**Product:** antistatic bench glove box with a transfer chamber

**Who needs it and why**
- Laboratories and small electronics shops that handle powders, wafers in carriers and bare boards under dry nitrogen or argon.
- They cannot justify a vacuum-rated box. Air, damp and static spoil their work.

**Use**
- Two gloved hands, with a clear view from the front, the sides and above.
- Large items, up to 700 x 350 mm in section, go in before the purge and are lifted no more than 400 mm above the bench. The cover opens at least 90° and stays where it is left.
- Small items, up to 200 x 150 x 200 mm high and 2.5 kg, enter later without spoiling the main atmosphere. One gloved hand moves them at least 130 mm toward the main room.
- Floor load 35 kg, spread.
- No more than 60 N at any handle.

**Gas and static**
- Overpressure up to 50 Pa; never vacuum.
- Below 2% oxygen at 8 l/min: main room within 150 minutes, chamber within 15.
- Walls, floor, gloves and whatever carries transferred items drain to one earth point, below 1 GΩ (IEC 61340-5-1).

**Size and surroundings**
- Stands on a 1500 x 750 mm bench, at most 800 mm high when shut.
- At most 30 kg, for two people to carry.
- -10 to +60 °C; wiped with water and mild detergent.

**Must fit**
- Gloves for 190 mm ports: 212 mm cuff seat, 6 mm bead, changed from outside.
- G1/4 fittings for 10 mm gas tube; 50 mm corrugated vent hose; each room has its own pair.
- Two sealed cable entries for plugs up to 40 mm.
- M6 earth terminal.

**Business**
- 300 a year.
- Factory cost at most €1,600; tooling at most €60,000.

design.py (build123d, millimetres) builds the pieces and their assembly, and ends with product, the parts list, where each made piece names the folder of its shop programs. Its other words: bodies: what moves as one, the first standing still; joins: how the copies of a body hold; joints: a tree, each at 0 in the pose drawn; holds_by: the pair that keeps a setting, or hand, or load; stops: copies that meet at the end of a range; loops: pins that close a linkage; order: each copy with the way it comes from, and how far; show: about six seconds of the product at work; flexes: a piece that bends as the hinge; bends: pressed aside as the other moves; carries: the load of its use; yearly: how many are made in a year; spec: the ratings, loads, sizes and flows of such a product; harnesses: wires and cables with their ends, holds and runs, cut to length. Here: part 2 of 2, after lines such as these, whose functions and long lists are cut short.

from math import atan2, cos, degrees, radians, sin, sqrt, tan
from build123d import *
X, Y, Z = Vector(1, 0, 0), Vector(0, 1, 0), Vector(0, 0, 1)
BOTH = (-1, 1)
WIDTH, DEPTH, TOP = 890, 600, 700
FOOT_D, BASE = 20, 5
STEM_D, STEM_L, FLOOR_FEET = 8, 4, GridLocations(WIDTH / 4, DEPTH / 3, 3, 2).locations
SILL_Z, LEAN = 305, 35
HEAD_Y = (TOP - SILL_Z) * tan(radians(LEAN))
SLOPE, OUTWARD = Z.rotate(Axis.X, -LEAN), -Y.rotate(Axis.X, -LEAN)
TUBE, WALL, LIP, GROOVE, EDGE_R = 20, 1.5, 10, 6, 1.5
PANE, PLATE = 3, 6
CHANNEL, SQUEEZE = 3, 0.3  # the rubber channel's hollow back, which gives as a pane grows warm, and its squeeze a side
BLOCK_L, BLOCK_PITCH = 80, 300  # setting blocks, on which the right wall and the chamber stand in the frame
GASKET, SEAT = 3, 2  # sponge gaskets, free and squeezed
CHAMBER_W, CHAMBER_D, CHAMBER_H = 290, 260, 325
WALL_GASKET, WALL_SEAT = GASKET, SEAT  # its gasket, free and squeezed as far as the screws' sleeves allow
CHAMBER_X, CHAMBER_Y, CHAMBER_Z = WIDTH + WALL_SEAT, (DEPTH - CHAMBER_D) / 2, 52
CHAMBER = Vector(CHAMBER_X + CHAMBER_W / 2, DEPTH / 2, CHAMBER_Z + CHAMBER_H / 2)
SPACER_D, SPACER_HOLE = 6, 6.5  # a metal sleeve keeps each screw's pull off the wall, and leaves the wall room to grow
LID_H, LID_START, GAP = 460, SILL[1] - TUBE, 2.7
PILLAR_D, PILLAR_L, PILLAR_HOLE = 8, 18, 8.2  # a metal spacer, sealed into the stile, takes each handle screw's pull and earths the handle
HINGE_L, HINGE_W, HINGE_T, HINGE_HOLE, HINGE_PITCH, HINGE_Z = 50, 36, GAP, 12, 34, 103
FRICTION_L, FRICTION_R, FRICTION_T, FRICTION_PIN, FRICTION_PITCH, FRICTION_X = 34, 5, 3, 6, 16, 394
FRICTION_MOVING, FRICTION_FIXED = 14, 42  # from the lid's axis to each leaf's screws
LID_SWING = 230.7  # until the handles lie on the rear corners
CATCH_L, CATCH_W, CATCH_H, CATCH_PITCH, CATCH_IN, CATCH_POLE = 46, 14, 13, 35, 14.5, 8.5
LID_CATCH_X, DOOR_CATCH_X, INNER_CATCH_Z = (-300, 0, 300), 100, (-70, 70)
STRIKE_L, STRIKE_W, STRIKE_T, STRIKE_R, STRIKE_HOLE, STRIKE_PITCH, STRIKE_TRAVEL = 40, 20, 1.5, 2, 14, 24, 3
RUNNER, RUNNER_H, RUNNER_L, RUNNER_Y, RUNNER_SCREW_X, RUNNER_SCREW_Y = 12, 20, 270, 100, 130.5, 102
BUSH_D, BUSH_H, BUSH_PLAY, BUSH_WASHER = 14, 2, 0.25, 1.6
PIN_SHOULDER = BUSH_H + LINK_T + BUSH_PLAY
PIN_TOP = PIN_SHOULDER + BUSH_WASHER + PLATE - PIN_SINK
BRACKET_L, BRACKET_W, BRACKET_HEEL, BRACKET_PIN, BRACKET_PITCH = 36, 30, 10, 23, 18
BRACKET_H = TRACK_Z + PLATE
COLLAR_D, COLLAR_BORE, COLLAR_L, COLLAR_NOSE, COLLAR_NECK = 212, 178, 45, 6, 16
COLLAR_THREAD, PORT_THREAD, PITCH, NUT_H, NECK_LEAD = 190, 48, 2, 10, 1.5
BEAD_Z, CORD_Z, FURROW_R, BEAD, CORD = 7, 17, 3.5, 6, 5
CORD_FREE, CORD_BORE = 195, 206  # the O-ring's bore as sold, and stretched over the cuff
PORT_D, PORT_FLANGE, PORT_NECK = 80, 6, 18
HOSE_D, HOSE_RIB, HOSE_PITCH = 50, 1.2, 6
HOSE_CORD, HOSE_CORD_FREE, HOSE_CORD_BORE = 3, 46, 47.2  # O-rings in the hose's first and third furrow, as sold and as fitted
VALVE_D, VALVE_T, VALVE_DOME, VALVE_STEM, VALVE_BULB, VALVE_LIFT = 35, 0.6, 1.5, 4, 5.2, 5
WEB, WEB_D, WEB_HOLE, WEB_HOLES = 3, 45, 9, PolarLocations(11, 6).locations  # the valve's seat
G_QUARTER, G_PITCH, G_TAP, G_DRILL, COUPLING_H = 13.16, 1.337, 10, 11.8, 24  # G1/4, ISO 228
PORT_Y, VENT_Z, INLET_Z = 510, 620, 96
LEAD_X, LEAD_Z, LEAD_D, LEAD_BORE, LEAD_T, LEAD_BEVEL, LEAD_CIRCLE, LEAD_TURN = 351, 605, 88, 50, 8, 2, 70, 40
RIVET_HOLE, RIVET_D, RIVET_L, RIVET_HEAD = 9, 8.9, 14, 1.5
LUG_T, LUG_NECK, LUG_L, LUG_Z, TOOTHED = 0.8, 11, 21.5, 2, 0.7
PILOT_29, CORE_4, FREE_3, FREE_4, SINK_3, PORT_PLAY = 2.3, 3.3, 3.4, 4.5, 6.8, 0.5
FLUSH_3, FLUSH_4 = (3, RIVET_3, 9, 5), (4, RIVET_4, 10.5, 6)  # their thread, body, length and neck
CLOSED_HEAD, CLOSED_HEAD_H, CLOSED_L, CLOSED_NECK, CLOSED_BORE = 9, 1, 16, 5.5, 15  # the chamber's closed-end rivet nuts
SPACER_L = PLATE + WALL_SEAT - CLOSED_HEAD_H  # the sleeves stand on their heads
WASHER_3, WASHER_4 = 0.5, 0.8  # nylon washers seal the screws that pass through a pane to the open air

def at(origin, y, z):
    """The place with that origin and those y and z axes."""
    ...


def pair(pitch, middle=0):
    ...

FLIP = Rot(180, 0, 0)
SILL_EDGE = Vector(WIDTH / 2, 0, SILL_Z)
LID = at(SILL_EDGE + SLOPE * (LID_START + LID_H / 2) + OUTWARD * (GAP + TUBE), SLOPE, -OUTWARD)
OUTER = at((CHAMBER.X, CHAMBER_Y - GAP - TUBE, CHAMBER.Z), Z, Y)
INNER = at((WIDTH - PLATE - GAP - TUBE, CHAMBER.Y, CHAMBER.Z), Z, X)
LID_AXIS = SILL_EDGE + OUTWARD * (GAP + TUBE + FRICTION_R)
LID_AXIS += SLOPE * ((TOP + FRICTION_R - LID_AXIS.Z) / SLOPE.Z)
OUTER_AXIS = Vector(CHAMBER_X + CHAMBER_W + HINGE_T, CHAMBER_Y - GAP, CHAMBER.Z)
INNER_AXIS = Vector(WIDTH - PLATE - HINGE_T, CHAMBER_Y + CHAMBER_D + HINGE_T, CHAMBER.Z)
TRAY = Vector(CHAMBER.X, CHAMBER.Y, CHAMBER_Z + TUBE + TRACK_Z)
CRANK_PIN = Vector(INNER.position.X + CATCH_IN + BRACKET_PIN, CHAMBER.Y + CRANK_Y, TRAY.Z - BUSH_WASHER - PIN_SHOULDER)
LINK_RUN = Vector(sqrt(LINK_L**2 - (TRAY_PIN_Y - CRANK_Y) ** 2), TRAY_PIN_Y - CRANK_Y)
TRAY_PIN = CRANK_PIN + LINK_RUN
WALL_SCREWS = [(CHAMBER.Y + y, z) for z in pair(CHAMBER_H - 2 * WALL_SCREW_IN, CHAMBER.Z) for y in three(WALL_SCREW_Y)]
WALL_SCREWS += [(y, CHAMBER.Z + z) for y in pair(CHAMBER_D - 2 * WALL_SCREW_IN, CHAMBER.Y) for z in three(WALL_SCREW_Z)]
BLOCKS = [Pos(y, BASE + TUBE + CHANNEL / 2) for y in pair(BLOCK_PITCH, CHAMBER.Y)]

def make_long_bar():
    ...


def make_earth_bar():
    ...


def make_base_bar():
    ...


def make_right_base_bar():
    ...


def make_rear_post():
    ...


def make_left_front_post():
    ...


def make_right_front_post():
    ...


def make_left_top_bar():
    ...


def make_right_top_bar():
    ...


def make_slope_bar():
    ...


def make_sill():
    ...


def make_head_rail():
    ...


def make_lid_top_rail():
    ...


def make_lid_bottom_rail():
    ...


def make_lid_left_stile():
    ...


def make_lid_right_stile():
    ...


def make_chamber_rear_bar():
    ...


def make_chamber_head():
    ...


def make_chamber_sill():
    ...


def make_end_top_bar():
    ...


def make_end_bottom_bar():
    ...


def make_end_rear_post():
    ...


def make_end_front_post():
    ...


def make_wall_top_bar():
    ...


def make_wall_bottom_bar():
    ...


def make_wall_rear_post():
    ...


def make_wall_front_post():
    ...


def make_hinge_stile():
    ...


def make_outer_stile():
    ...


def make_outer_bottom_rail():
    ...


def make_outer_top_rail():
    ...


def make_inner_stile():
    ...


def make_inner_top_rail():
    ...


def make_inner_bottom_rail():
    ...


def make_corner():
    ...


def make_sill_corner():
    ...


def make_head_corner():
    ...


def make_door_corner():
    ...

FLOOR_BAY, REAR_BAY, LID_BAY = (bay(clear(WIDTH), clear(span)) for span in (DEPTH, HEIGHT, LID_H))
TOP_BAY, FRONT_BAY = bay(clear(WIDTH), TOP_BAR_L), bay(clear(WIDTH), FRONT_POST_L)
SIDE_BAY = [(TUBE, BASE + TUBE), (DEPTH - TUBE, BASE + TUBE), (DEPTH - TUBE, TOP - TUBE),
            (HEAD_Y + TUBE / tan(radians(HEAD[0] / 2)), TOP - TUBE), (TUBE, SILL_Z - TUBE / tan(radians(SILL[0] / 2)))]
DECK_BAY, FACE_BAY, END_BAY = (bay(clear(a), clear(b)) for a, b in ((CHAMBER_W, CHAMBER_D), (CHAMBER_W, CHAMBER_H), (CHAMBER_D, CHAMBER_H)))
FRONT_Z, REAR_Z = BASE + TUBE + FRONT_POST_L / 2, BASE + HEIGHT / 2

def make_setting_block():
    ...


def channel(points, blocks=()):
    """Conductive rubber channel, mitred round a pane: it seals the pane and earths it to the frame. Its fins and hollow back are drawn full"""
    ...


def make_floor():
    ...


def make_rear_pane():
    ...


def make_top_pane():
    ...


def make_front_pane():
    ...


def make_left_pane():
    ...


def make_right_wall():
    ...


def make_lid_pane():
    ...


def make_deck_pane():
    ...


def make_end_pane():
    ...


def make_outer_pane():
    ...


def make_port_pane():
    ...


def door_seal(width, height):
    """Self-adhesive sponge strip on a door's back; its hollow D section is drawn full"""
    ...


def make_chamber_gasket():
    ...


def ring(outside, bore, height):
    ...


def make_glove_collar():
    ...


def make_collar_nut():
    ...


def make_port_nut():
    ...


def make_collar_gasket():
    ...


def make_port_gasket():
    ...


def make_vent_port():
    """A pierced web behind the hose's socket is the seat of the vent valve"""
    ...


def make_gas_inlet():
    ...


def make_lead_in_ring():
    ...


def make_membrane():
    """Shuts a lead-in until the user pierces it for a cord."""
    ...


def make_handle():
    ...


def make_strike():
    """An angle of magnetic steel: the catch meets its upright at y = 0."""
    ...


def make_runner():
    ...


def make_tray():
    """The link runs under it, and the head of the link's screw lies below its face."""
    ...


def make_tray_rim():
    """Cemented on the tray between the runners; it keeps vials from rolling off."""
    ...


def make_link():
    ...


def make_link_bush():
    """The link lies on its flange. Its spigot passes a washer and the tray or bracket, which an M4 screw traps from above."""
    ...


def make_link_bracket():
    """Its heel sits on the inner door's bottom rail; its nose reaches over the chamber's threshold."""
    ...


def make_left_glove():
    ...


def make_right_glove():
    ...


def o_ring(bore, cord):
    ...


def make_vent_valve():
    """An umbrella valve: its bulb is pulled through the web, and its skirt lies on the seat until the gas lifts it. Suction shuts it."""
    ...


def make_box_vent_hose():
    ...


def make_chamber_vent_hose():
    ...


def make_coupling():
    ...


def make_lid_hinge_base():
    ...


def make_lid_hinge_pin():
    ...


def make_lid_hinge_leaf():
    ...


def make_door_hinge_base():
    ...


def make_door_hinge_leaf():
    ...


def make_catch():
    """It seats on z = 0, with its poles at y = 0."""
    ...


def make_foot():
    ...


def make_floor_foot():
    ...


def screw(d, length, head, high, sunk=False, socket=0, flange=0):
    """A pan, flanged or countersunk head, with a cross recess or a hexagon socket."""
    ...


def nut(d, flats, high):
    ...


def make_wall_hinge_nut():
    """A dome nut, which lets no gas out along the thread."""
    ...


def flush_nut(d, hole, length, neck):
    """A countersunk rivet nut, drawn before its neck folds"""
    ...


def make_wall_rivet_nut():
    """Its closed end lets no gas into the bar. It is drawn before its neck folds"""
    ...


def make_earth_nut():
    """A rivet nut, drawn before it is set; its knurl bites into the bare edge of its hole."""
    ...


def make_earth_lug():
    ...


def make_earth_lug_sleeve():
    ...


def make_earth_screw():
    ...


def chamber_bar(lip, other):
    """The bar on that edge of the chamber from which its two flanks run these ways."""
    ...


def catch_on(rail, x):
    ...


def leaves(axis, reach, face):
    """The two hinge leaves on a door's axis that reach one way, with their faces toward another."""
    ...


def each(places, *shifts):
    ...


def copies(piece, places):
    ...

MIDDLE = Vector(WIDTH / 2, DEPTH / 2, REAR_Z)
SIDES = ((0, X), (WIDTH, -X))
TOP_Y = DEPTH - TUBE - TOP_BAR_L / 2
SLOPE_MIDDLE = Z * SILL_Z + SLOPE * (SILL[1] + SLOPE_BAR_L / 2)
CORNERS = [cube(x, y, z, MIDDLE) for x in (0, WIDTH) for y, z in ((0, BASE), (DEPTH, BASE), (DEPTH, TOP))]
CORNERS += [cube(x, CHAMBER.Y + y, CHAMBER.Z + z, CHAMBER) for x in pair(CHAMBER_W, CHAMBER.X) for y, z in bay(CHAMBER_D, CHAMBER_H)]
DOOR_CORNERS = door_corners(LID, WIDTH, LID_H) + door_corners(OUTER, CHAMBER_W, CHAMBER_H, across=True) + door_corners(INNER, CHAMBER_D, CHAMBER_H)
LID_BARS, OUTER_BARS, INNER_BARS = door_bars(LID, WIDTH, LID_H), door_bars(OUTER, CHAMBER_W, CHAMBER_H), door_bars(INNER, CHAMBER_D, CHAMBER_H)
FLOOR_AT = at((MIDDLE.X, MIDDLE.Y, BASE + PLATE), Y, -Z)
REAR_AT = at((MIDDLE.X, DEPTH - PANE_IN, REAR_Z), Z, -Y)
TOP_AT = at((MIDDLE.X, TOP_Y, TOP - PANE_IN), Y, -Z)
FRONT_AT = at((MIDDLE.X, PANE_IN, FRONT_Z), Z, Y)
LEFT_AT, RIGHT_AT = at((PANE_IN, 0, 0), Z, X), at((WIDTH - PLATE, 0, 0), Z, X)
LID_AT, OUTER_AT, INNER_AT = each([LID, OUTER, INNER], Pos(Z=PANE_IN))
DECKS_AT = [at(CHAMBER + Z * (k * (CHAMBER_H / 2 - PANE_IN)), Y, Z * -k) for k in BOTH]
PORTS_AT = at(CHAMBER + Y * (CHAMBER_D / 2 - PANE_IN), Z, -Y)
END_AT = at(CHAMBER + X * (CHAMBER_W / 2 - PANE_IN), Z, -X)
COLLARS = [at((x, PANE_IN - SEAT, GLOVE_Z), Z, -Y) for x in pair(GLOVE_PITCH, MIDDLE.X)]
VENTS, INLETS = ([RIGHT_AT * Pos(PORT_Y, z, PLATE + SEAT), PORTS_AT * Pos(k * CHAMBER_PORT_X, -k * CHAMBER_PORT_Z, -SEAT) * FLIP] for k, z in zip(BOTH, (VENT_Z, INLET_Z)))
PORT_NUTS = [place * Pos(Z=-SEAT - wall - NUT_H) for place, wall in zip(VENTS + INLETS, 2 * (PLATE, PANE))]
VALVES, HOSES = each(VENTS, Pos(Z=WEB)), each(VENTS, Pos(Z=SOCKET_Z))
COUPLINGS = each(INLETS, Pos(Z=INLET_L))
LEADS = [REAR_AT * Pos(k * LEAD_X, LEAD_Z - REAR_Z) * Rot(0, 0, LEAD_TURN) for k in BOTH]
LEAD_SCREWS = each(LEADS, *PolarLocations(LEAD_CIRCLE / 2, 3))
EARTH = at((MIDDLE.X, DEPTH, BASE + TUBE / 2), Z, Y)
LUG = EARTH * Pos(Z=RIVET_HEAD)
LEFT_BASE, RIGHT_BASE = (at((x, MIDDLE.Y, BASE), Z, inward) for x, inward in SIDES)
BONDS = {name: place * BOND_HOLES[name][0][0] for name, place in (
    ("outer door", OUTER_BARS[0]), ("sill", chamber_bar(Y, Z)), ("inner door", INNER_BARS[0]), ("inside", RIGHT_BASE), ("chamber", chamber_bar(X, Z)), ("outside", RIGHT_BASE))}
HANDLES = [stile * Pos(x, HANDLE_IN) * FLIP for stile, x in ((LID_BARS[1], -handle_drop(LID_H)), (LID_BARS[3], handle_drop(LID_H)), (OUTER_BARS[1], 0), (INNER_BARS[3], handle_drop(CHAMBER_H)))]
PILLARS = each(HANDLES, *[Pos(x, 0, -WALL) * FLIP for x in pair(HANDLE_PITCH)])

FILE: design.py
CATCHES = [catch_on(LID_BARS[0], x) for x in LID_CATCH_X] + [catch_on(OUTER_BARS[0], DOOR_CATCH_X), catch_on(OUTER_BARS[2], -DOOR_CATCH_X)]
CATCHES += [catch_on(INNER_BARS[3], z) for z in INNER_CATCH_Z]
LID_BASES = [Pos(LID_AXIS + X * (k * FRICTION_X)) for k in BOTH]
LID_LEAVES = each(LID_BASES, Rot(90 - LEAN, 0, 0))
LID_SCREWS = each(LID_LEAVES, *[Pos(x, -FRICTION_MOVING, FRICTION_T - FRICTION_R) for x in pair(FRICTION_PITCH)])
LID_SCREWS += each(LID_BASES, *[Pos(x, FRICTION_FIXED, FRICTION_T - FRICTION_R) for x in pair(FRICTION_PITCH)])
DOOR_LEAVES = leaves(OUTER_AXIS, -Y, X) + leaves(INNER_AXIS, -X, Y)
DOOR_BASES = leaves(OUTER_AXIS, Y, X) + leaves(INNER_AXIS, Y, -X)
HINGE_SCREWS = each(DOOR_LEAVES + DOOR_BASES, *[at((HINGE_HOLE, 0, z), Z, Y) for z in pair(HINGE_PITCH)])

RUNNERS = [Pos(CHAMBER.X, CHAMBER.Y, CHAMBER_Z + TUBE) * Rot(0, 0, turn) * Pos(0, -RUNNER_Y) for turn in (0, 180)]
BRACKET = Pos(CRANK_PIN.X - BRACKET_PIN, CRANK_PIN.Y, CHAMBER_Z + TUBE)
PINS = [Pos(CRANK_PIN), Pos(TRAY_PIN)]
WALL_SEATS = [RIGHT_AT * Pos(y, z) * FLIP for y, z in WALL_SCREWS]
LONG_SCREWS = each(RUNNERS, *[Pos(k * RUNNER_SCREW_X, RUNNER_Y - RUNNER_SCREW_Y, RUNNER_H) for k in BOTH])
LONG_SCREWS += [BRACKET * Pos(0, y, BRACKET_H) for y in pair(BRACKET_PITCH)]

if __name__ == "__main__":
    assembly = Compound(children=[
        *copies(make_corner(), CORNERS),  # Corner
        *copies(make_sill_corner(), [at((0, 0, SILL_Z), Y, X), at((WIDTH, 0, SILL_Z), -OUTWARD, -X)]),  # Sill corner
        *copies(make_head_corner(), [at((0, HEAD_Y, TOP), -OUTWARD, X), at((WIDTH, HEAD_Y, TOP), -Z, -X)]),  # Head corner
        *copies(make_door_corner(), DOOR_CORNERS),  # Door corner
        *copies(make_long_bar(), [at((MIDDLE.X, 0, BASE), Y, Z), at((MIDDLE.X, DEPTH, TOP), -Y, -Z)]),  # Long bar
        at((MIDDLE.X, DEPTH, BASE), -Y, Z) * make_earth_bar(),  # Earth bar-1
        LEFT_BASE * make_base_bar(),  # Base bar-1
        RIGHT_BASE * make_right_base_bar(),  # Right base bar-1
        *copies(make_rear_post(), [at((x, DEPTH, REAR_Z), -Y, inward) for x, inward in SIDES]),  # Rear post
        at((0, 0, FRONT_Z), Y, X) * make_left_front_post(),  # Left front post-1
        at((WIDTH, 0, FRONT_Z), Y, -X) * make_right_front_post(),  # Right front post-1
        at((0, TOP_Y, TOP), -Z, X) * make_left_top_bar(),  # Left top bar-1
        at((WIDTH, TOP_Y, TOP), -Z, -X) * make_right_top_bar(),  # Right top bar-1
        *copies(make_slope_bar(), [at(SLOPE_MIDDLE + X * x, -OUTWARD, inward) for x, inward in SIDES]),  # Slope bar
        at(SILL_EDGE, -Z, Y) * make_sill(),  # Sill-1
        at((MIDDLE.X, HEAD_Y, TOP), Y, -Z) * make_head_rail(),  # Head rail-1
        LID_BARS[0] * make_lid_bottom_rail(),  # Lid bottom rail-1
        LID_BARS[1] * make_lid_left_stile(),  # Lid left stile-1
        LID_BARS[2] * make_lid_top_rail(),  # Lid top rail-1
        LID_BARS[3] * make_lid_right_stile(),  # Lid right stile-1
        *copies(make_chamber_rear_bar(), [chamber_bar(-Y, Z), chamber_bar(-Y, -Z)]),  # Chamber rear bar
        chamber_bar(Y, -Z) * make_chamber_head(),  # Chamber head-1
        chamber_bar(Y, Z) * make_chamber_sill(),  # Chamber sill-1
        chamber_bar(-X, -Z) * make_end_top_bar(),  # End top bar-1
        chamber_bar(-X, Z) * make_end_bottom_bar(),  # End bottom bar-1
        chamber_bar(-X, -Y) * make_end_rear_post(),  # End rear post-1
        chamber_bar(Y, -X) * make_end_front_post(),  # End front post-1
        chamber_bar(X, -Z) * make_wall_top_bar(),  # Wall top bar-1
        chamber_bar(X, Z) * make_wall_bottom_bar(),  # Wall bottom bar-1
        chamber_bar(X, -Y) * make_wall_rear_post(),  # Wall rear post-1
        chamber_bar(X, Y) * make_wall_front_post(),  # Wall front post-1
        *copies(make_hinge_stile(), [OUTER_BARS[3], INNER_BARS[1]]),  # Hinge stile
        OUTER_BARS[0] * make_outer_bottom_rail(),  # Outer bottom rail-1
        OUTER_BARS[1] * make_outer_stile(),  # Outer stile-1
        OUTER_BARS[2] * make_outer_top_rail(),  # Outer top rail-1
        INNER_BARS[0] * make_inner_bottom_rail(),  # Inner bottom rail-1
        INNER_BARS[2] * make_inner_top_rail(),  # Inner top rail-1
        INNER_BARS[3] * make_inner_stile(),  # Inner stile-1
        FLOOR_AT * make_floor(),  # Floor-1
        REAR_AT * make_rear_pane(),  # Rear pane-1
        TOP_AT * make_top_pane(),  # Top pane-1
        FRONT_AT * make_front_pane(),  # Front pane-1
        LEFT_AT * make_left_pane(),  # Left pane-1
        RIGHT_AT * make_right_wall(),  # Right wall-1
        LID_AT * make_lid_pane(),  # Lid pane-1
        *copies(make_deck_pane(), DECKS_AT),  # Deck pane
        *copies(make_end_pane(), [END_AT, INNER_AT]),  # End pane
        PORTS_AT * make_port_pane(),  # Port pane-1
        OUTER_AT * make_outer_pane(),  # Outer pane-1
        FLOOR_AT * channel(FLOOR_BAY),  # Floor channel-1
        REAR_AT * channel(REAR_BAY),  # Rear channel-1
        TOP_AT * channel(TOP_BAY),  # Top channel-1
        FRONT_AT * channel(FRONT_BAY),  # Front channel-1
        LEFT_AT * channel(SIDE_BAY),  # Side channel-1
        RIGHT_AT * channel(SIDE_BAY, BLOCKS),  # Wall channel-1
        *copies(make_setting_block(), each([RIGHT_AT], *BLOCKS)),  # Setting block
        LID_AT * channel(LID_BAY),  # Lid channel-1
        *copies(channel(DECK_BAY), DECKS_AT),  # Deck channel
        *copies(channel(END_BAY), [END_AT, INNER_AT]),  # End channel
        *copies(channel(FACE_BAY), [PORTS_AT, OUTER_AT]),  # Face channel
        LID * Pos(Z=TUBE) * door_seal(WIDTH, LID_H),  # Lid seal-1
        OUTER * Pos(Z=TUBE) * door_seal(CHAMBER_W, CHAMBER_H),  # Outer seal-1
        INNER * Pos(Z=TUBE) * door_seal(CHAMBER_D, CHAMBER_H),  # Inner seal-1
        RIGHT_AT * Pos(Z=PLATE + (WALL_SEAT - WALL_GASKET) / 2) * make_chamber_gasket(),  # Chamber gasket-1
        *copies(ring(SPACER_D, 4.3, SPACER_L), each(WALL_SEATS, Pos(Z=-SPACER_L))),  # Wall spacer
        *copies(make_wall_rivet_nut(), each(WALL_SEATS, Pos(Z=-PLATE - WALL_SEAT))),  # Wall rivet nut
        *copies(screw(4, 20, 7.6, 2.2, socket=2.5, flange=9.4), WALL_SEATS),  # Wall screw
        *copies(make_glove_collar(), COLLARS),  # Glove collar
        *copies(make_collar_gasket(), each(COLLARS, Pos(Z=-(SEAT + GASKET) / 2))),  # Collar gasket
        *copies(make_collar_nut(), each(COLLARS, Pos(Z=-SEAT - PANE - NUT_H))),  # Collar nut
        COLLARS[0] * make_left_glove(),  # Left glove-1
        COLLARS[1] * make_right_glove(),  # Right glove-1
        *copies(o_ring(CORD_BORE, CORD), each(COLLARS, Pos(Z=CORD_Z))),  # Glove O-ring
        *copies(make_vent_port(), VENTS),  # Vent port
        *copies(make_vent_valve(), VALVES),  # Vent valve
        *copies(make_gas_inlet(), INLETS),  # Gas inlet
        *copies(make_port_gasket(), each(VENTS + INLETS, Pos(Z=-(SEAT + GASKET) / 2))),  # Port gasket
        *copies(make_port_nut(), PORT_NUTS),  # Port nut
        *copies(make_coupling(), COUPLINGS),  # Coupling
        HOSES[0] * Rot(0, 0, -90) * make_box_vent_hose(),  # Box vent hose-1
        HOSES[1] * make_chamber_vent_hose(),  # Chamber vent hose-1
        *copies(o_ring(HOSE_CORD_BORE, HOSE_CORD), each(HOSES, Pos(Z=0.5 * HOSE_PITCH), Pos(Z=2.5 * HOSE_PITCH))),  # Hose O-ring
        *copies(make_lead_in_ring(), each(LEADS, Pos(Z=PANE + SEAT)) + each(LEADS, FLIP)),  # Lead-in ring
        *copies(make_membrane(), each(LEADS, Pos(Z=PANE + (SEAT - GASKET) / 2))),  # Membrane
        *copies(ring(9, 4.3, WASHER_4), each(LEAD_SCREWS, Pos(Z=PANE + SEAT + LEAD_T))),  # Lead-in washer
        *copies(screw(4, 30, 8, 3.1), each(LEAD_SCREWS, Pos(Z=PANE + SEAT + LEAD_T + WASHER_4))),  # Lead-in screw
        *copies(nut(4, 7, 5), each(LEAD_SCREWS, Pos(Z=-LEAD_T) * FLIP)),  # Lead-in nut
        *copies(make_handle(), HANDLES),  # Handle
        *copies(ring(PILLAR_D, 4.3, PILLAR_L), PILLARS),  # Handle spacer
        *copies(screw(4, 30, 7.6, 2.2, socket=2.5), each(PILLARS, Pos(Z=PILLAR_L))),  # Handle screw
        *copies(make_catch(), CATCHES),  # Catch
        *copies(make_strike(), CATCHES),  # Strike
        *copies(screw(2.9, 9.5, 5.5, 2.4), each(CATCHES, *[Pos(x, -CATCH_POLE, 3) for x in pair(CATCH_PITCH)])),  # Catch screw
        *copies(screw(2.9, 9.5, 5.5, 2.4), each(CATCHES, *[Pos(x, STRIKE_HOLE, STRIKE_T) for x in pair(STRIKE_PITCH)])),  # Strike screw
        *copies(make_lid_hinge_base(), LID_BASES),  # Lid hinge base
        *copies(make_lid_hinge_pin(), LID_BASES),  # Lid hinge pin
        *copies(make_lid_hinge_leaf(), LID_LEAVES),  # Lid hinge leaf
        *copies(screw(4, 16, 7.6, 2.2, socket=2.5), LID_SCREWS),  # Lid hinge screw
        *copies(flush_nut(*FLUSH_4), each(LID_SCREWS, Pos(Z=-FRICTION_T))),  # Lid rivet nut
        *copies(make_door_hinge_base(), DOOR_BASES),  # Door hinge base
        *copies(make_door_hinge_leaf(), DOOR_LEAVES),  # Door hinge leaf
        *copies(screw(3, 12, 6.7, 1.85, sunk=True, socket=2), each(HINGE_SCREWS, Pos(Z=(6.7 - SINK_3) / 2))),  # Door hinge screw
        *copies(flush_nut(*FLUSH_3), each(HINGE_SCREWS[:12], Pos(Z=-HINGE_T))),  # Door rivet nut
        *copies(ring(7, 3.2, WASHER_3), each(HINGE_SCREWS[12:], Pos(Z=-HINGE_T - PLATE) * FLIP)),  # Wall hinge washer
        *copies(make_wall_hinge_nut(), each(HINGE_SCREWS[12:], Pos(Z=-HINGE_T - PLATE - WASHER_3) * FLIP)),  # Wall hinge nut
        *copies(make_runner(), RUNNERS),  # Runner
        Pos(TRAY) * make_tray(),  # Tray-1
        Pos(TRAY + Z * PLATE) * make_tray_rim(),  # Tray rim-1
        BRACKET * make_link_bracket(),  # Link bracket-1
        PINS[0] * Pos(Z=BUSH_H) * Rot(0, 0, degrees(atan2(LINK_RUN.Y, LINK_RUN.X))) * make_link(),  # Link-1
        *copies(make_link_bush(), PINS),  # Link bush
        *copies(screw(4, 8, 7.6, 2.2, socket=2.5, flange=9.4), each(PINS, Pos(Z=PIN_TOP))),  # Link screw
        *copies(ring(12, 6.4, BUSH_WASHER), each(PINS, Pos(Z=PIN_SHOULDER))),  # Link washer
        *copies(screw(2.9, 25, 5.5, 2.4), LONG_SCREWS),  # Long screw
        *copies(screw(2.9, 9.5, 5.5, 2.4), each(BONDS.values(), Pos(Z=LUG_T))),  # Bond screw
        EARTH * make_earth_nut(),  # Earth nut-1
        LUG * make_earth_lug(),  # Earth lug-1
        LUG * make_earth_lug_sleeve(),  # Earth lug sleeve-1
        LUG * Pos(Z=LUG_T) * ring(11, 6.4, TOOTHED),  # Toothed washer-1
        LUG * Pos(Z=LUG_T + TOOTHED) * make_earth_screw(),  # Earth screw-1
        *copies(make_foot(), each([Pos(MIDDLE.X, MIDDLE.Y, BASE)], *GridLocations(WIDTH - TUBE, DEPTH - TUBE, 2, 2))),  # Foot
        *copies(make_floor_foot(), each([Pos(MIDDLE.X, MIDDLE.Y, BASE)], *FLOOR_FEET)),  # Floor foot
    ])


# ---- The product


def names(piece, *numbers):
    return [f"{piece}-{n}" for n in numbers]


def numbered(piece, first, last):
    return names(piece, *range(first, last + 1))


def made(material, finish, *pieces, **more):
    return {p: {"folder": p.lower().replace(" ", "_").replace("-", "_"), "material": material, "finish": finish, **more} for p in pieces}


def bought(what, material, finish, **more):
    return {"bought": what, "material": material, "finish": finish, **more}


def thread(male, d, pitch, start, end):
    return {"male": male, "d": d, "pitch": pitch, "from": [0, 0, start], "to": [0, 0, end]}


def put(what, way=None, travel=40, **more):
    return {"put": [what] if isinstance(what, str) else what, **({"from": way, "travel": travel} if way is not None else {}), **more}


def group(name, steps, *way, **more):
    return [{"group": name, "steps": steps}, put("@" + name, *way, **more)]


def edged(pane_copy, channel_copy, fittings=()):
    """A pane gets its fittings, and has its channel pushed on all round and bonded at the mitres; "wound" stands for that"""
    return [put(pane_copy), *fittings, put(channel_copy, in_place="wound")]


def glazed(pane_copy, channel_copy, next_bar, way, fittings=()):
    """A pane is pressed edgewise into the last bar's groove, and the next bar on to its far edge."""
    return [*group(pane_copy.lower(), edged(pane_copy, channel_copy, fittings), way), put(next_bar, way)]


def loop(corners, bars):
    """Corners and bars in turn, round a frame."""
    return [copy for both in zip(corners, bars) for copy in both]


def framed(frame, across, along, glazing, closing=None):
    """Two bars are pressed edgewise on to the pane, and the ends of the frame are driven into them; no rubber slides further than a leg is long."""
    sides = group(frame[3].lower(), [*glazing, put(frame[3], across), put(frame[-1], -across)], along) if glazing else [put([frame[3], frame[-1]], along)]
    last = [put(frame[4]), *[put(copy, way) for copy, way in zip(frame[5:-1], closing or [-across, -across])]]
    return [put(frame[1]), put(frame[0], -across), put(frame[2], across), *sides, *group(frame[5].lower(), last, along)]


def ports_fitted(n, out):
    return [put(names("Port gasket", n, n + 2), out), put([f"Vent port-{n}", f"Gas inlet-{n}"], out), put(names("Port nut", n, n + 2), -out), put([f"Coupling-{n}", f"Vent valve-{n}"], out)]


def screwed(piece, first, last, way):
    """Catches or strikes, and the two screws of each."""
    return [put(numbered(piece, first, last), way), put(numbered(f"{piece} screw", 2 * first - 1, 2 * last), way)]


def door_fitted(seal, first, last, out):
    """A door gets its handles and its seal."""
    return [put(numbered("Handle", first, last), out), *[put(numbered(p, 2 * first - 1, 2 * last), -out) for p in ("Handle spacer", "Handle screw")], put(seal, -out)]


def hose_fitted(n, out):
    return group(f"hose {n}", [put(VENT_HOSES[n - 1]), put(f"Hose O-ring-{2 * n}", -out), put(f"Hose O-ring-{2 * n - 1}", -out)], out)


def hinges(kind, first):
    return names(f"{kind} hinge base", first, first + 1) + names(f"{kind} hinge leaf", first, first + 1)


def riveted(piece, count, *bars):
    """So many rivet nuts are set in each bar; "crimp" stands for the neck that folds behind the wall"""
    return [[copy, b, "crimp"] for k, b in enumerate(bars) for copy in numbered(piece, count * k + 1, count * k + count)]


def bonding_lead(length, *ends):
    """A lead between two tapping screws, which cut through the anodising into bare metal"""
    a, b = (name for name, _, _ in ends)
    return {"name": f"{a.capitalize()} bond", "ends": {name: {"on": on, "by": "ring M3", "at": BONDS[name].position, "out": out, "row": Plane(BONDS[name]).z_dir} for name, on, out in ends},
            "runs": [[a, length, b]], "wires": [["PE", f"{a}.1", f"{b}.1", "0.5 mm2 flex green-yellow"]]}


def gas_tube(n, length, end, out):
    """The start of a 5 m tube from the user's regulator and valve"""
    mouth = Plane(COUPLINGS[n - 1]).offset(COUPLING_H)
    return {"name": f"Gas tube {n}",
            "ends": {"inlet": {"on": f"Coupling-{n}", "by": "fitting", "at": mouth.origin, "out": mouth.z_dir}, "supply": {"by": "open", "at": end, "out": out}},
            "runs": [["inlet", length, "supply"]], "cables": [{"kind": "grey PU hose 10x7", "d": 10, "from": "inlet", "to": "supply"}]}


LEFT_FRAME = loop(["Corner-2", "Corner-3", "Head corner-1", "Sill corner-1", "Corner-1"], ["Rear post-1", "Left top bar-1", "Slope bar-1", "Left front post-1", "Base bar-1"])
RIGHT_FRAME = loop(["Corner-5", "Corner-6", "Head corner-2", "Sill corner-2", "Corner-4"], ["Rear post-2", "Right top bar-1", "Slope bar-2", "Right front post-1", "Right base bar-1"])
WALL_FRAME = loop(numbered("Corner", 7, 10), ["Wall bottom bar-1", "Wall rear post-1", "Wall top bar-1", "Wall front post-1"])
END_FRAME = loop(numbered("Corner", 11, 14), ["End bottom bar-1", "End rear post-1", "End top bar-1", "End front post-1"])
LID_FRAME = loop(numbered("Door corner", 1, 4), ["Lid bottom rail-1", "Lid left stile-1", "Lid top rail-1", "Lid right stile-1"])
OUTER_FRAME = loop(numbered("Door corner", 5, 8), ["Outer bottom rail-1", "Outer stile-1", "Outer top rail-1", "Hinge stile-1"])
INNER_FRAME = loop(numbered("Door corner", 9, 12), ["Inner bottom rail-1", "Hinge stile-2", "Inner top rail-1", "Inner stile-1"])
FRAMES = [LEFT_FRAME, RIGHT_FRAME, WALL_FRAME, END_FRAME, LID_FRAME, OUTER_FRAME, INNER_FRAME]
BOX_TIES = ["Earth bar-1", "Long bar-2", "Head rail-1", "Sill-1", "Long bar-1"]
CHAMBER_TIES = ["Chamber sill-1", "Chamber rear bar-1", "Chamber rear bar-2", "Chamber head-1"]
LEGS = [(frame[k], frame[k + step]) for frame in FRAMES for k in range(0, len(frame), 2) for step in BOTH]
LEGS += [leg for frame, ties in zip(FRAMES, (BOX_TIES, BOX_TIES, CHAMBER_TIES, CHAMBER_TIES)) for leg in zip(frame[::2], ties)]
BARS = dict.fromkeys(copy.rpartition("-")[0] for copy in BOX_TIES + CHAMBER_TIES + [b for frame in FRAMES for b in frame[1::2]])
HANDLE_STILES = ["Lid left stile-1", "Lid right stile-1", "Outer stile-1", "Inner stile-1"]
VENT_HOSES, VENT_JOINTS = ["Box vent hose-1", "Chamber vent hose-1"], ["box vent", "chamber vent"]
LID_HINGE = "adjustable torque hinge 34 mm, stainless, 4 N m"
DOOR_HINGE = "butt hinge 50 x 36, die-cast, black"
RING_TERMINAL = "crimp ring terminal M6, blue, 1.5-2.5 mm2"
THROUGH_LID, FROM_FLOOR = [-X * 200, Z * 173, OUTWARD * 500], [-X * 450, Z * 300, OUTWARD * 500]
LUG_END = (LUG * Pos(LUG_L, 0, LUG_Z)).position

product = {
    "name": "Antistatic glove box with transfer chamber",
    "yearly": 300,
    "pieces": {
        **made("aluminium 6063-T6", "aluminium", *BARS),
        **made("PC ESD", "black plastic", "Corner", "Sill corner", "Head corner", "Door corner"),
        **made("PC ESD", "clear", "Rear pane", "Top pane", "Front pane", "Left pane", "Right wall", "Lid pane", "Deck pane", "End pane", "Port pane", "Outer pane", "Tray", "Tray rim"),
        **made("PP ESD", "#3c4044 plastic", "Floor"),
        **made("PP ESD", "black plastic", "Glove collar", threads=[thread(True, COLLAR_THREAD, PITCH, -4, 2 - COLLAR_NECK)]),
        **made("PP ESD", "black plastic", "Collar nut", threads=[thread(False, COLLAR_THREAD, PITCH, 0, NUT_H)]),
        **made("PP ESD", "black plastic", "Lead-in ring"),
        **made("acetal (POM)", "#dcdcd6 plastic", "Vent port", "Gas inlet", threads=[thread(True, PORT_THREAD, PITCH, -4, 2 - PORT_NECK)]),
        **made("acetal (POM)", "#dcdcd6 plastic", "Port nut", threads=[thread(False, PORT_THREAD, PITCH, 0, NUT_H)]),
        **made("PP ESD", "grey plastic", "Runner", "Link bracket"),
        **made("brass C360", "nickel", "Link bush"),
        **made("foam", "black rubber", "Chamber gasket", "Collar gasket", "Port gasket", "Membrane"),  # closed-cell conductive EPDM sponge
        **made("mild steel S235", "black paint", "Handle"),
        **made("stainless steel 430", "stainless steel", "Strike"),
        **made("stainless steel 304", "stainless steel", "Link"),
        **{f"{p} channel": bought("conductive EPDM glazing channel for 3 mm sheet, cut from the roll", "rubber EPDM", "black rubber")
           for p in ("Floor", "Rear", "Top", "Front", "Side", "Wall", "Lid", "Deck", "End", "Face")},
        "Setting block": bought(f"self-adhesive glazing setting block {BLOCK_L} x {PANE} x {CHANNEL}, rigid", "PVC", "black plastic"),
        **{f"{p} seal": bought("self-adhesive hollow EPDM sponge D-strip 6 x 4, closing force 35 to 45 N/m at 1.3 mm, cut from the roll", "foam", "grey rubber")
           for p in ("Lid", "Outer", "Inner")},  # at 75 Pa the catches hold the lid against 77 N/m, and the doors against 100
        **{f"{p} glove": bought("dissipative EPDM glove box glove, size 9.75, for a 190 mm opening", "rubber EPDM", "black rubber") for p in ("Left", "Right")},
        **{f"{p} vent hose": bought("corrugated PE hose 50 mm, 5 m", "LDPE", "#8e9194 plastic", grams=70) for p in ("Box", "Chamber")},
        "Glove O-ring": bought(f"EPDM O-ring {CORD_FREE} x {CORD}", "rubber EPDM", "black rubber"),
        "Hose O-ring": bought(f"EPDM O-ring {HOSE_CORD_FREE} x {HOSE_CORD}, 50 Shore A", "rubber EPDM", "black rubber"),
        "Vent valve": bought(f"umbrella check valve {VALVE_D} mm, for a {WEB} mm seat, opens at 0.4 mbar", "silicone", "black rubber"),
        "Coupling": bought("push-in pneumatic fitting G1/4, 10 mm tube, straight, 10 bar", "brass", "nickel", grams=29, threads=[thread(True, G_QUARTER, G_PITCH, 0, -7)]),
        "Catch": bought(f"magnetic catch {CATCH_L} x {CATCH_W}, 4 kg", "ABS", "white plastic", grams=14.4),
        **{f"Lid hinge {p}": bought(LID_HINGE, "stainless steel 304", "stainless steel") for p in ("base", "pin", "leaf")},
        **{f"Door hinge {p}": bought(DOOR_HINGE, "zinc", "black paint") for p in ("base", "leaf")},
        "Door hinge screw": {"bought": "ISO10642 M3x12", "finish": "blackened steel"},
        **{f"{p} rivet nut": bought(f"countersunk knurled rivet nut M{d}, {length} long, stainless", "stainless steel 304", "stainless steel", threads=[thread(False, d, pitch, -neck, -length)])
           for p, (d, _, length, neck), pitch in (("Door", FLUSH_3, 0.5), ("Lid", FLUSH_4, 0.7))},
        "Lead-in washer": {"bought": "NYLON M4"},
        "Wall hinge washer": {"bought": "NYLON M3"},
        "Handle spacer": bought(f"aluminium round spacer M4 x {PILLAR_L}, plain, outside {PILLAR_D}", "aluminium 6061-T6", "aluminium"),
        "Wall spacer": bought(f"stainless spacer sleeve M4 x {SPACER_L}, plain, outside {SPACER_D}", "stainless steel 304", "stainless steel"),
        "Wall rivet nut": bought("closed-end knurled rivet nut M4, flat head, sheet 0.5-2, stainless", "stainless steel 304", "stainless steel", threads=[thread(False, 4, 0.7, -CLOSED_NECK, -CLOSED_BORE)]),
        **{f"{p} screw": bought(f"flanged button head screw ISO 7380-2, M4 x {length}, A2", "stainless steel 304", "stainless steel", threads=[thread(True, 4, 0.7, 0, -length)])
           for p, length in (("Wall", 20), ("Link", 8))},
        "Toothed washer": bought("toothed washer DIN 6797 A 6.4", "stainless spring steel 301", "stainless steel"),
        **{p: {"bought": size, "finish": "stainless steel"} for p, size in {
            "Lead-in screw": "ISO7045 M4x30", "Lead-in nut": "ISO10511 M4", "Handle screw": "ISO7380 M4x30", "Lid hinge screw": "ISO7380 M4x16",
            "Catch screw": "TAPPING 2.9x9.5", "Strike screw": "TAPPING 2.9x9.5", "Bond screw": "TAPPING 2.9x9.5", "Long screw": "TAPPING 2.9x25",
            "Wall hinge nut": "DIN1587 M3", "Link washer": "ISO7089 M6", "Earth screw": "ISO4017 M6x20"}.items()},
        "Earth nut": bought("blind rivet nut M6, flat head, sheet 0.5-3, steel", "zinc steel", "zinc steel", threads=[thread(False, 6, 1, -7.5, -RIVET_L)]),
        "Earth lug": bought(RING_TERMINAL, "copper, tinned", "tin", grams=1.06),
        "Earth lug sleeve": bought(RING_TERMINAL, "pvc", "blue plastic", grams=0.09),
        "Foot": {"bought": "FOOT 20x5"},
        "Floor foot": bought("push-in rubber foot 20 x 5 for an 8 mm hole", "rubber EPDM", "black rubber"),
    },
    "bodies": {
        "frame": [],
        "lid": [*LID_FRAME, "Lid pane-1", "Lid channel-1", "Lid seal-1", *numbered("Handle", 1, 2), *numbered("Handle screw", 1, 4), *numbered("Catch", 1, 3), *numbered("Catch screw", 1, 6),
                *numbered("Lid hinge leaf", 1, 2), *numbered("Lid hinge screw", 1, 4), *numbered("Lid rivet nut", 1, 4), *numbered("Handle spacer", 1, 4)],
        "outer door": [*OUTER_FRAME, "Outer pane-1", "Face channel-2", "Outer seal-1", "Handle-3", *numbered("Handle screw", 5, 6), *numbered("Catch", 4, 5), *numbered("Catch screw", 7, 10),
                       *numbered("Door hinge leaf", 1, 2), *numbered("Door hinge screw", 1, 4), *numbered("Door rivet nut", 1, 4), *numbered("Handle spacer", 5, 6), "Bond screw-1"],
        "inner door": [*INNER_FRAME, "End pane-2", "End channel-2", "Inner seal-1", "Handle-4", *numbered("Handle screw", 7, 8), *numbered("Catch", 6, 7), *numbered("Catch screw", 11, 14),
                       *numbered("Door hinge leaf", 3, 4), *numbered("Door hinge screw", 5, 8), *numbered("Door rivet nut", 5, 8), *numbered("Handle spacer", 7, 8),
                       "Link bracket-1", *numbered("Long screw", 5, 6), "Link bush-1", "Link screw-1", "Link washer-1", "Bond screw-3"],
        "link": ["Link-1"],
        "tray": ["Tray-1", "Tray rim-1", "Link bush-2", "Link screw-2", "Link washer-2"],
        **{name: [f"Vent valve-{n}"] for n, name in enumerate(VENT_JOINTS, 1)},
    },
    "joins": [
        *[[*leg, how] for leg in LEGS for how in ("press", "glue")],
        *[[seal, b, "glue"] for seal, frame in zip(("Lid seal-1", "Outer seal-1", "Inner seal-1"), FRAMES[4:]) for b in frame[1::2]],
        *[[foot, seat, "glue"] for foot, seat in zip(numbered("Foot", 1, 4), names("Corner", 1, 2, 4, 5))],
        *[[foot, "Floor-1", "press"] for foot in numbered("Floor foot", 1, 6)],
        ["Left glove-1", "Glove collar-1", "snap"], ["Right glove-1", "Glove collar-2", "snap"],  # the bead is stretched into its groove
        *[[f"Vent valve-{n}", f"Vent port-{n}", "snap"] for n in (1, 2)],
        *[[f"Hose O-ring-{k + 1}", seat, "press"] for k in range(4) for seat in (VENT_HOSES[k // 2], f"Vent port-{k // 2 + 1}")],
        *[[f"Handle spacer-{k + 1}", HANDLE_STILES[k // 2], "glue"] for k in range(8)],
        *[[block, "Right wall-1", "glue"] for block in numbered("Setting block", 1, 2)], ["Tray rim-1", "Tray-1", "glue"],
        ["Earth nut-1", "Earth bar-1", "crimp"],  # its neck folds behind the wall
        *riveted("Lid rivet nut", 4, "Lid top rail-1", "Head rail-1"), *riveted("Door rivet nut", 4, "Hinge stile-1", "Hinge stile-2", "End front post-1"),
        *riveted("Wall rivet nut", 3, "Wall bottom bar-1", "Wall top bar-1", "Wall front post-1", "Wall rear post-1"),
    ],
    "joints": [
        {"name": "lid", "type": "hinge", "on": "frame", "moves": "lid", "at": LID_BASES[0].position, "axis": -X, "range": [0, LID_SWING], "holds_by": ["Lid hinge pin-1", "Lid hinge leaf-1"]},
        {"name": "outer door", "type": "hinge", "on": "frame", "moves": "outer door", "at": OUTER_AXIS, "axis": Z, "range": [0, 180], "holds_by": ["Catch-4", "Strike-4"]},
        {"name": "inner door", "type": "hinge", "on": "frame", "moves": "inner door", "at": INNER_AXIS, "axis": -Z, "range": [0, 90], "holds_by": ["Catch-6", "Strike-6"]},
        {"name": "link", "type": "hinge", "on": "inner door", "moves": "link", "at": CRANK_PIN + Z * BUSH_H, "axis": Z},
        {"name": "tray", "type": "slide", "on": "frame", "moves": "tray", "at": TRAY, "axis": -X},
        *[{"name": name, "type": "hinge", "on": "frame", "moves": name, "at": (place * Pos(0, -VALVE_D / 2)).position, "axis": Plane(place).x_dir, "range": [0, VALVE_LIFT],
           "flexes": f"Vent valve-{n}", "holds_by": "load"} for n, (name, place) in enumerate(zip(VENT_JOINTS, VALVES), 1)],  # the skirt bends up all round
    ],
    "bends": [["Right glove-1", copy] for copy in ("Handle-4", "Handle screw-8", "Handle spacer-8", "Door corner-9", "Inner stile-1", "Inner bottom rail-1", "End pane-2", "End channel-2", "Inner seal-1")],  # the limp glove gives way to the door
    "loops": [{"between": ["link", "tray"], "at": TRAY_PIN + Z * BUSH_H, "axis": Z}],
    "stops": [
        {"joint": "lid", "at": 0, "between": ["Catch-1", "Strike-1"]}, {"joint": "lid", "at": LID_SWING, "between": ["Handle-1", "Corner-3"]},
        {"joint": "outer door", "at": 0, "between": ["Catch-4", "Strike-4"]}, {"joint": "outer door", "at": 180, "between": ["Door hinge leaf-1", "Door hinge base-1"]},
        {"joint": "inner door", "at": 0, "between": ["Catch-6", "Strike-6"]}, {"joint": "inner door", "at": 90, "between": ["Door hinge leaf-3", "Door hinge base-3"]},
    ],
    "harnesses": [
        gas_tube(1, 450, (1380, PORT_Y, 35), (-1, 0, 0.2)), gas_tube(2, 345, (1370, 580, 110), (-1, 0, 0.2)),
        {"name": "Earth lead",
         "ends": {"lug": {"on": "Earth nut-1", "drawn": "Earth lug-1", "by": "ring M6", "at": LUG_END, "out": -X}, "bench": {"by": "open", "at": LUG_END + Vector(-200, 60, -12), "out": X}},
         "runs": [["lug", 220, "bench"]], "wires": [["PE", "lug.1", "bench.1", "2.5 mm2 green-yellow"]]},
        bonding_lead(115, ("outer door", "Outer bottom rail-1", X), ("sill", "Chamber sill-1", X)),
        bonding_lead(75, ("inner door", "Inner bottom rail-1", Y), ("inside", "Right base bar-1", -Y)),
        bonding_lead(60, ("chamber", "Wall bottom bar-1", -Y), ("outside", "Right base bar-1", Y)),
    ],
    "order": [
        *edged("Floor-1", "Floor channel-1"), put("Long bar-1", -Y), put("Earth bar-1", Y),
        *glazed("Front pane-1", "Front channel-1", "Sill-1", Z, [put(numbered("Collar gasket", 1, 2), -Y), put(numbered("Glove collar", 1, 2), -Y), put(numbered("Collar nut", 1, 2), Y)]),
        *glazed("Rear pane-1", "Rear channel-1", "Long bar-2", Z, [
            put(numbered("Membrane", 1, 2), -Y), put(numbered("Lead-in ring", 1, 2), -Y), put(numbered("Lead-in washer", 1, 6), -Y), put(numbered("Lead-in screw", 1, 6), -Y),
            put(numbered("Lead-in ring", 3, 4), Y), put(numbered("Lead-in nut", 1, 6), Y)]),
        *glazed("Top pane-1", "Top channel-1", "Head rail-1", -Y),
        *group("left side", framed(LEFT_FRAME, Z, -Y, edged("Left pane-1", "Side channel-1"), [-SLOPE, -SLOPE, -Z, -Z]), -X),
        *group("right side", framed(RIGHT_FRAME, Z, -Y, edged("Right wall-1", "Wall channel-1", [*ports_fitted(1, X), put(numbered("Setting block", 1, 2), -Z)]), [-SLOPE, -SLOPE, -Z, -Z]), X),
        *screwed("Strike", 1, 3, SLOPE),
        put(numbered("Foot", 1, 4) + numbered("Floor foot", 1, 6), -Z),
        *group("chamber", [
            *edged("Deck pane-1", "Deck channel-1"), put("Chamber sill-1", -Y), put("Chamber rear bar-1", Y),
            *glazed("Port pane-1", "Face channel-1", "Chamber rear bar-2", Z, ports_fitted(2, Y)),
            *glazed("Deck pane-2", "Deck channel-2", "Chamber head-1", -Y),
            *group("wall frame", framed(WALL_FRAME, Y, Z, []), -X),
            *group("chamber end", framed(END_FRAME, Y, Z, edged("End pane-1", "End channel-1")), X),
            put(numbered("Runner", 1, 2), -X, CHAMBER_W), put(numbered("Long screw", 1, 4), path=[Z * 40, -X * CHAMBER_W]),
            *screwed("Strike", 4, 4, Z), *screwed("Strike", 5, 5, -Z), *screwed("Strike", 6, 7, Y),
            put(numbered("Wall rivet nut", 1, 12), -X), put("Chamber gasket-1", -X)], X),
        *[put(numbered(p, 1, 12), path=THROUGH_LID) for p in ("Wall spacer", "Wall screw")],
        *group("tray", [
            put(numbered("Link bush", 1, 2)), put("Link-1", Z), put(numbered("Link washer", 1, 2), Z), put(["Tray-1", "Link bracket-1"], Z),
            put(numbered("Link screw", 1, 2), Z), put("Tray rim-1", Z)], path=FROM_FLOOR),
        *group("inner door", [
            *framed(INNER_FRAME, Y, Z, edged("End pane-2", "End channel-2")),
            *door_fitted("Inner seal-1", 4, 4, -X), *screwed("Catch", 6, 7, Y),
            put(numbered("Door rivet nut", 5, 8), Y), put(hinges("Door", 3), Y), put(numbered("Door hinge screw", 5, 8), Y)], path=THROUGH_LID),
        put(numbered("Door hinge screw", 13, 16), path=THROUGH_LID), put(numbered("Wall hinge washer", 1, 4), X, 15), put(numbered("Wall hinge nut", 1, 4), X, 15),

        put(numbered("Long screw", 5, 6), path=[Z * 50, X * 100, -Y * CHAMBER_D]),
        put(numbered("Door rivet nut", 9, 12), X),
        *group("outer door", [
            *framed(OUTER_FRAME, -X, Z, edged("Outer pane-1", "Face channel-2")),
            *door_fitted("Outer seal-1", 3, 3, -Y), *screwed("Catch", 4, 4, Z), *screwed("Catch", 5, 5, -Z),
            put(numbered("Door rivet nut", 1, 4), X), put(hinges("Door", 1), X), put(numbered("Door hinge screw", 1, 4), X)], -Y),
        put(numbered("Door hinge screw", 9, 12), X),
        put(names("Bond screw", 1, 2, 5), -Z, 15), put("Bond screw-6", X, 15), put("Bond screw-3", path=[-Z * 15, *FROM_FLOOR]), put("Bond screw-4", path=FROM_FLOOR),
        put(numbered("Lid rivet nut", 5, 8), Z),
        *group("lid", [
            *framed(LID_FRAME, -X, SLOPE, edged("Lid pane-1", "Lid channel-1")),
            *door_fitted("Lid seal-1", 1, 2, OUTWARD), *screwed("Catch", 1, 3, SLOPE),
            put(numbered("Lid rivet nut", 1, 4), OUTWARD), put(hinges("Lid", 1) + numbered("Lid hinge pin", 1, 2), OUTWARD), put(numbered("Lid hinge screw", 1, 4), OUTWARD)], OUTWARD, 60),
        put(numbered("Lid hinge screw", 5, 8), Z),
        put(["Left glove-1", "Right glove-1"], -Y, DEPTH), put(numbered("Glove O-ring", 1, 2), -Y),
        *hose_fitted(1, X), *hose_fitted(2, Y),
        *[put(what, Y) for what in ("Earth nut-1", ["Earth lug-1", "Earth lug sleeve-1"], "Toothed washer-1", "Earth screw-1")],
    ],
    "show": [
        {"move": {"lid": 140}, "seconds": 1.2}, {"move": {"lid": 0}, "seconds": 1},
        {"move": {"outer door": 100}, "seconds": 1}, {"move": {"outer door": 0}, "seconds": 0.8},
        {"move": {"inner door": 60}, "seconds": 1.2}, {"move": {"inner door": 0}, "seconds": 1},
    ],
    "carries": [{"on": ["Floor-1"], "newtons": 400}, {"on": ["Tray-1"], "newtons": 30}],
    "spec": {
        "size": [None, None, TOP], "grams": 20000,
        "bar": 0.00075, "range_c": [-20, 70], "meets": ["N2", "Ar"],
        "wetted": ["Floor-1", "Front pane-1", "Right wall-1", "Tray-1", "Long bar-1", "Corner-1", "Side channel-1", "Left glove-1", "Glove collar-1", "Gas inlet-1", "Vent port-1", "Vent valve-1",
                   "Lid seal-1", "Membrane-1", "Catch-1", "Strike-1", "Link-1", "Coupling-1", "Handle-4", "Door hinge leaf-3"],  # a sample of each material that the gas meets
        "mates": [*[[copy, "G1/4"] for copy in numbered("Gas inlet", 1, 2)], *[[copy, "hose socket 50"] for copy in numbered("Vent port", 1, 2)],
                  *[[copy, "glove port 190"] for copy in numbered("Glove collar", 1, 2)], ["Earth nut-1", "M6"]],
        "flows": [{"of": "nitrogen", "bar": 0.00075, "in": (inlet * Pos(Z=5)).position, "out": (vent * Pos(Z=10)).position, "open": {valve: VALVE_LIFT}, "shut": {valve: 0}, "bore": 5}
                  for inlet, vent, valve in zip(COUPLINGS, HOSES, VENT_JOINTS)],
        "work": [{"drive": "inner door", "by": "hand", "out": "tray", "travel": 155, "newtons": 10}],
    },
}
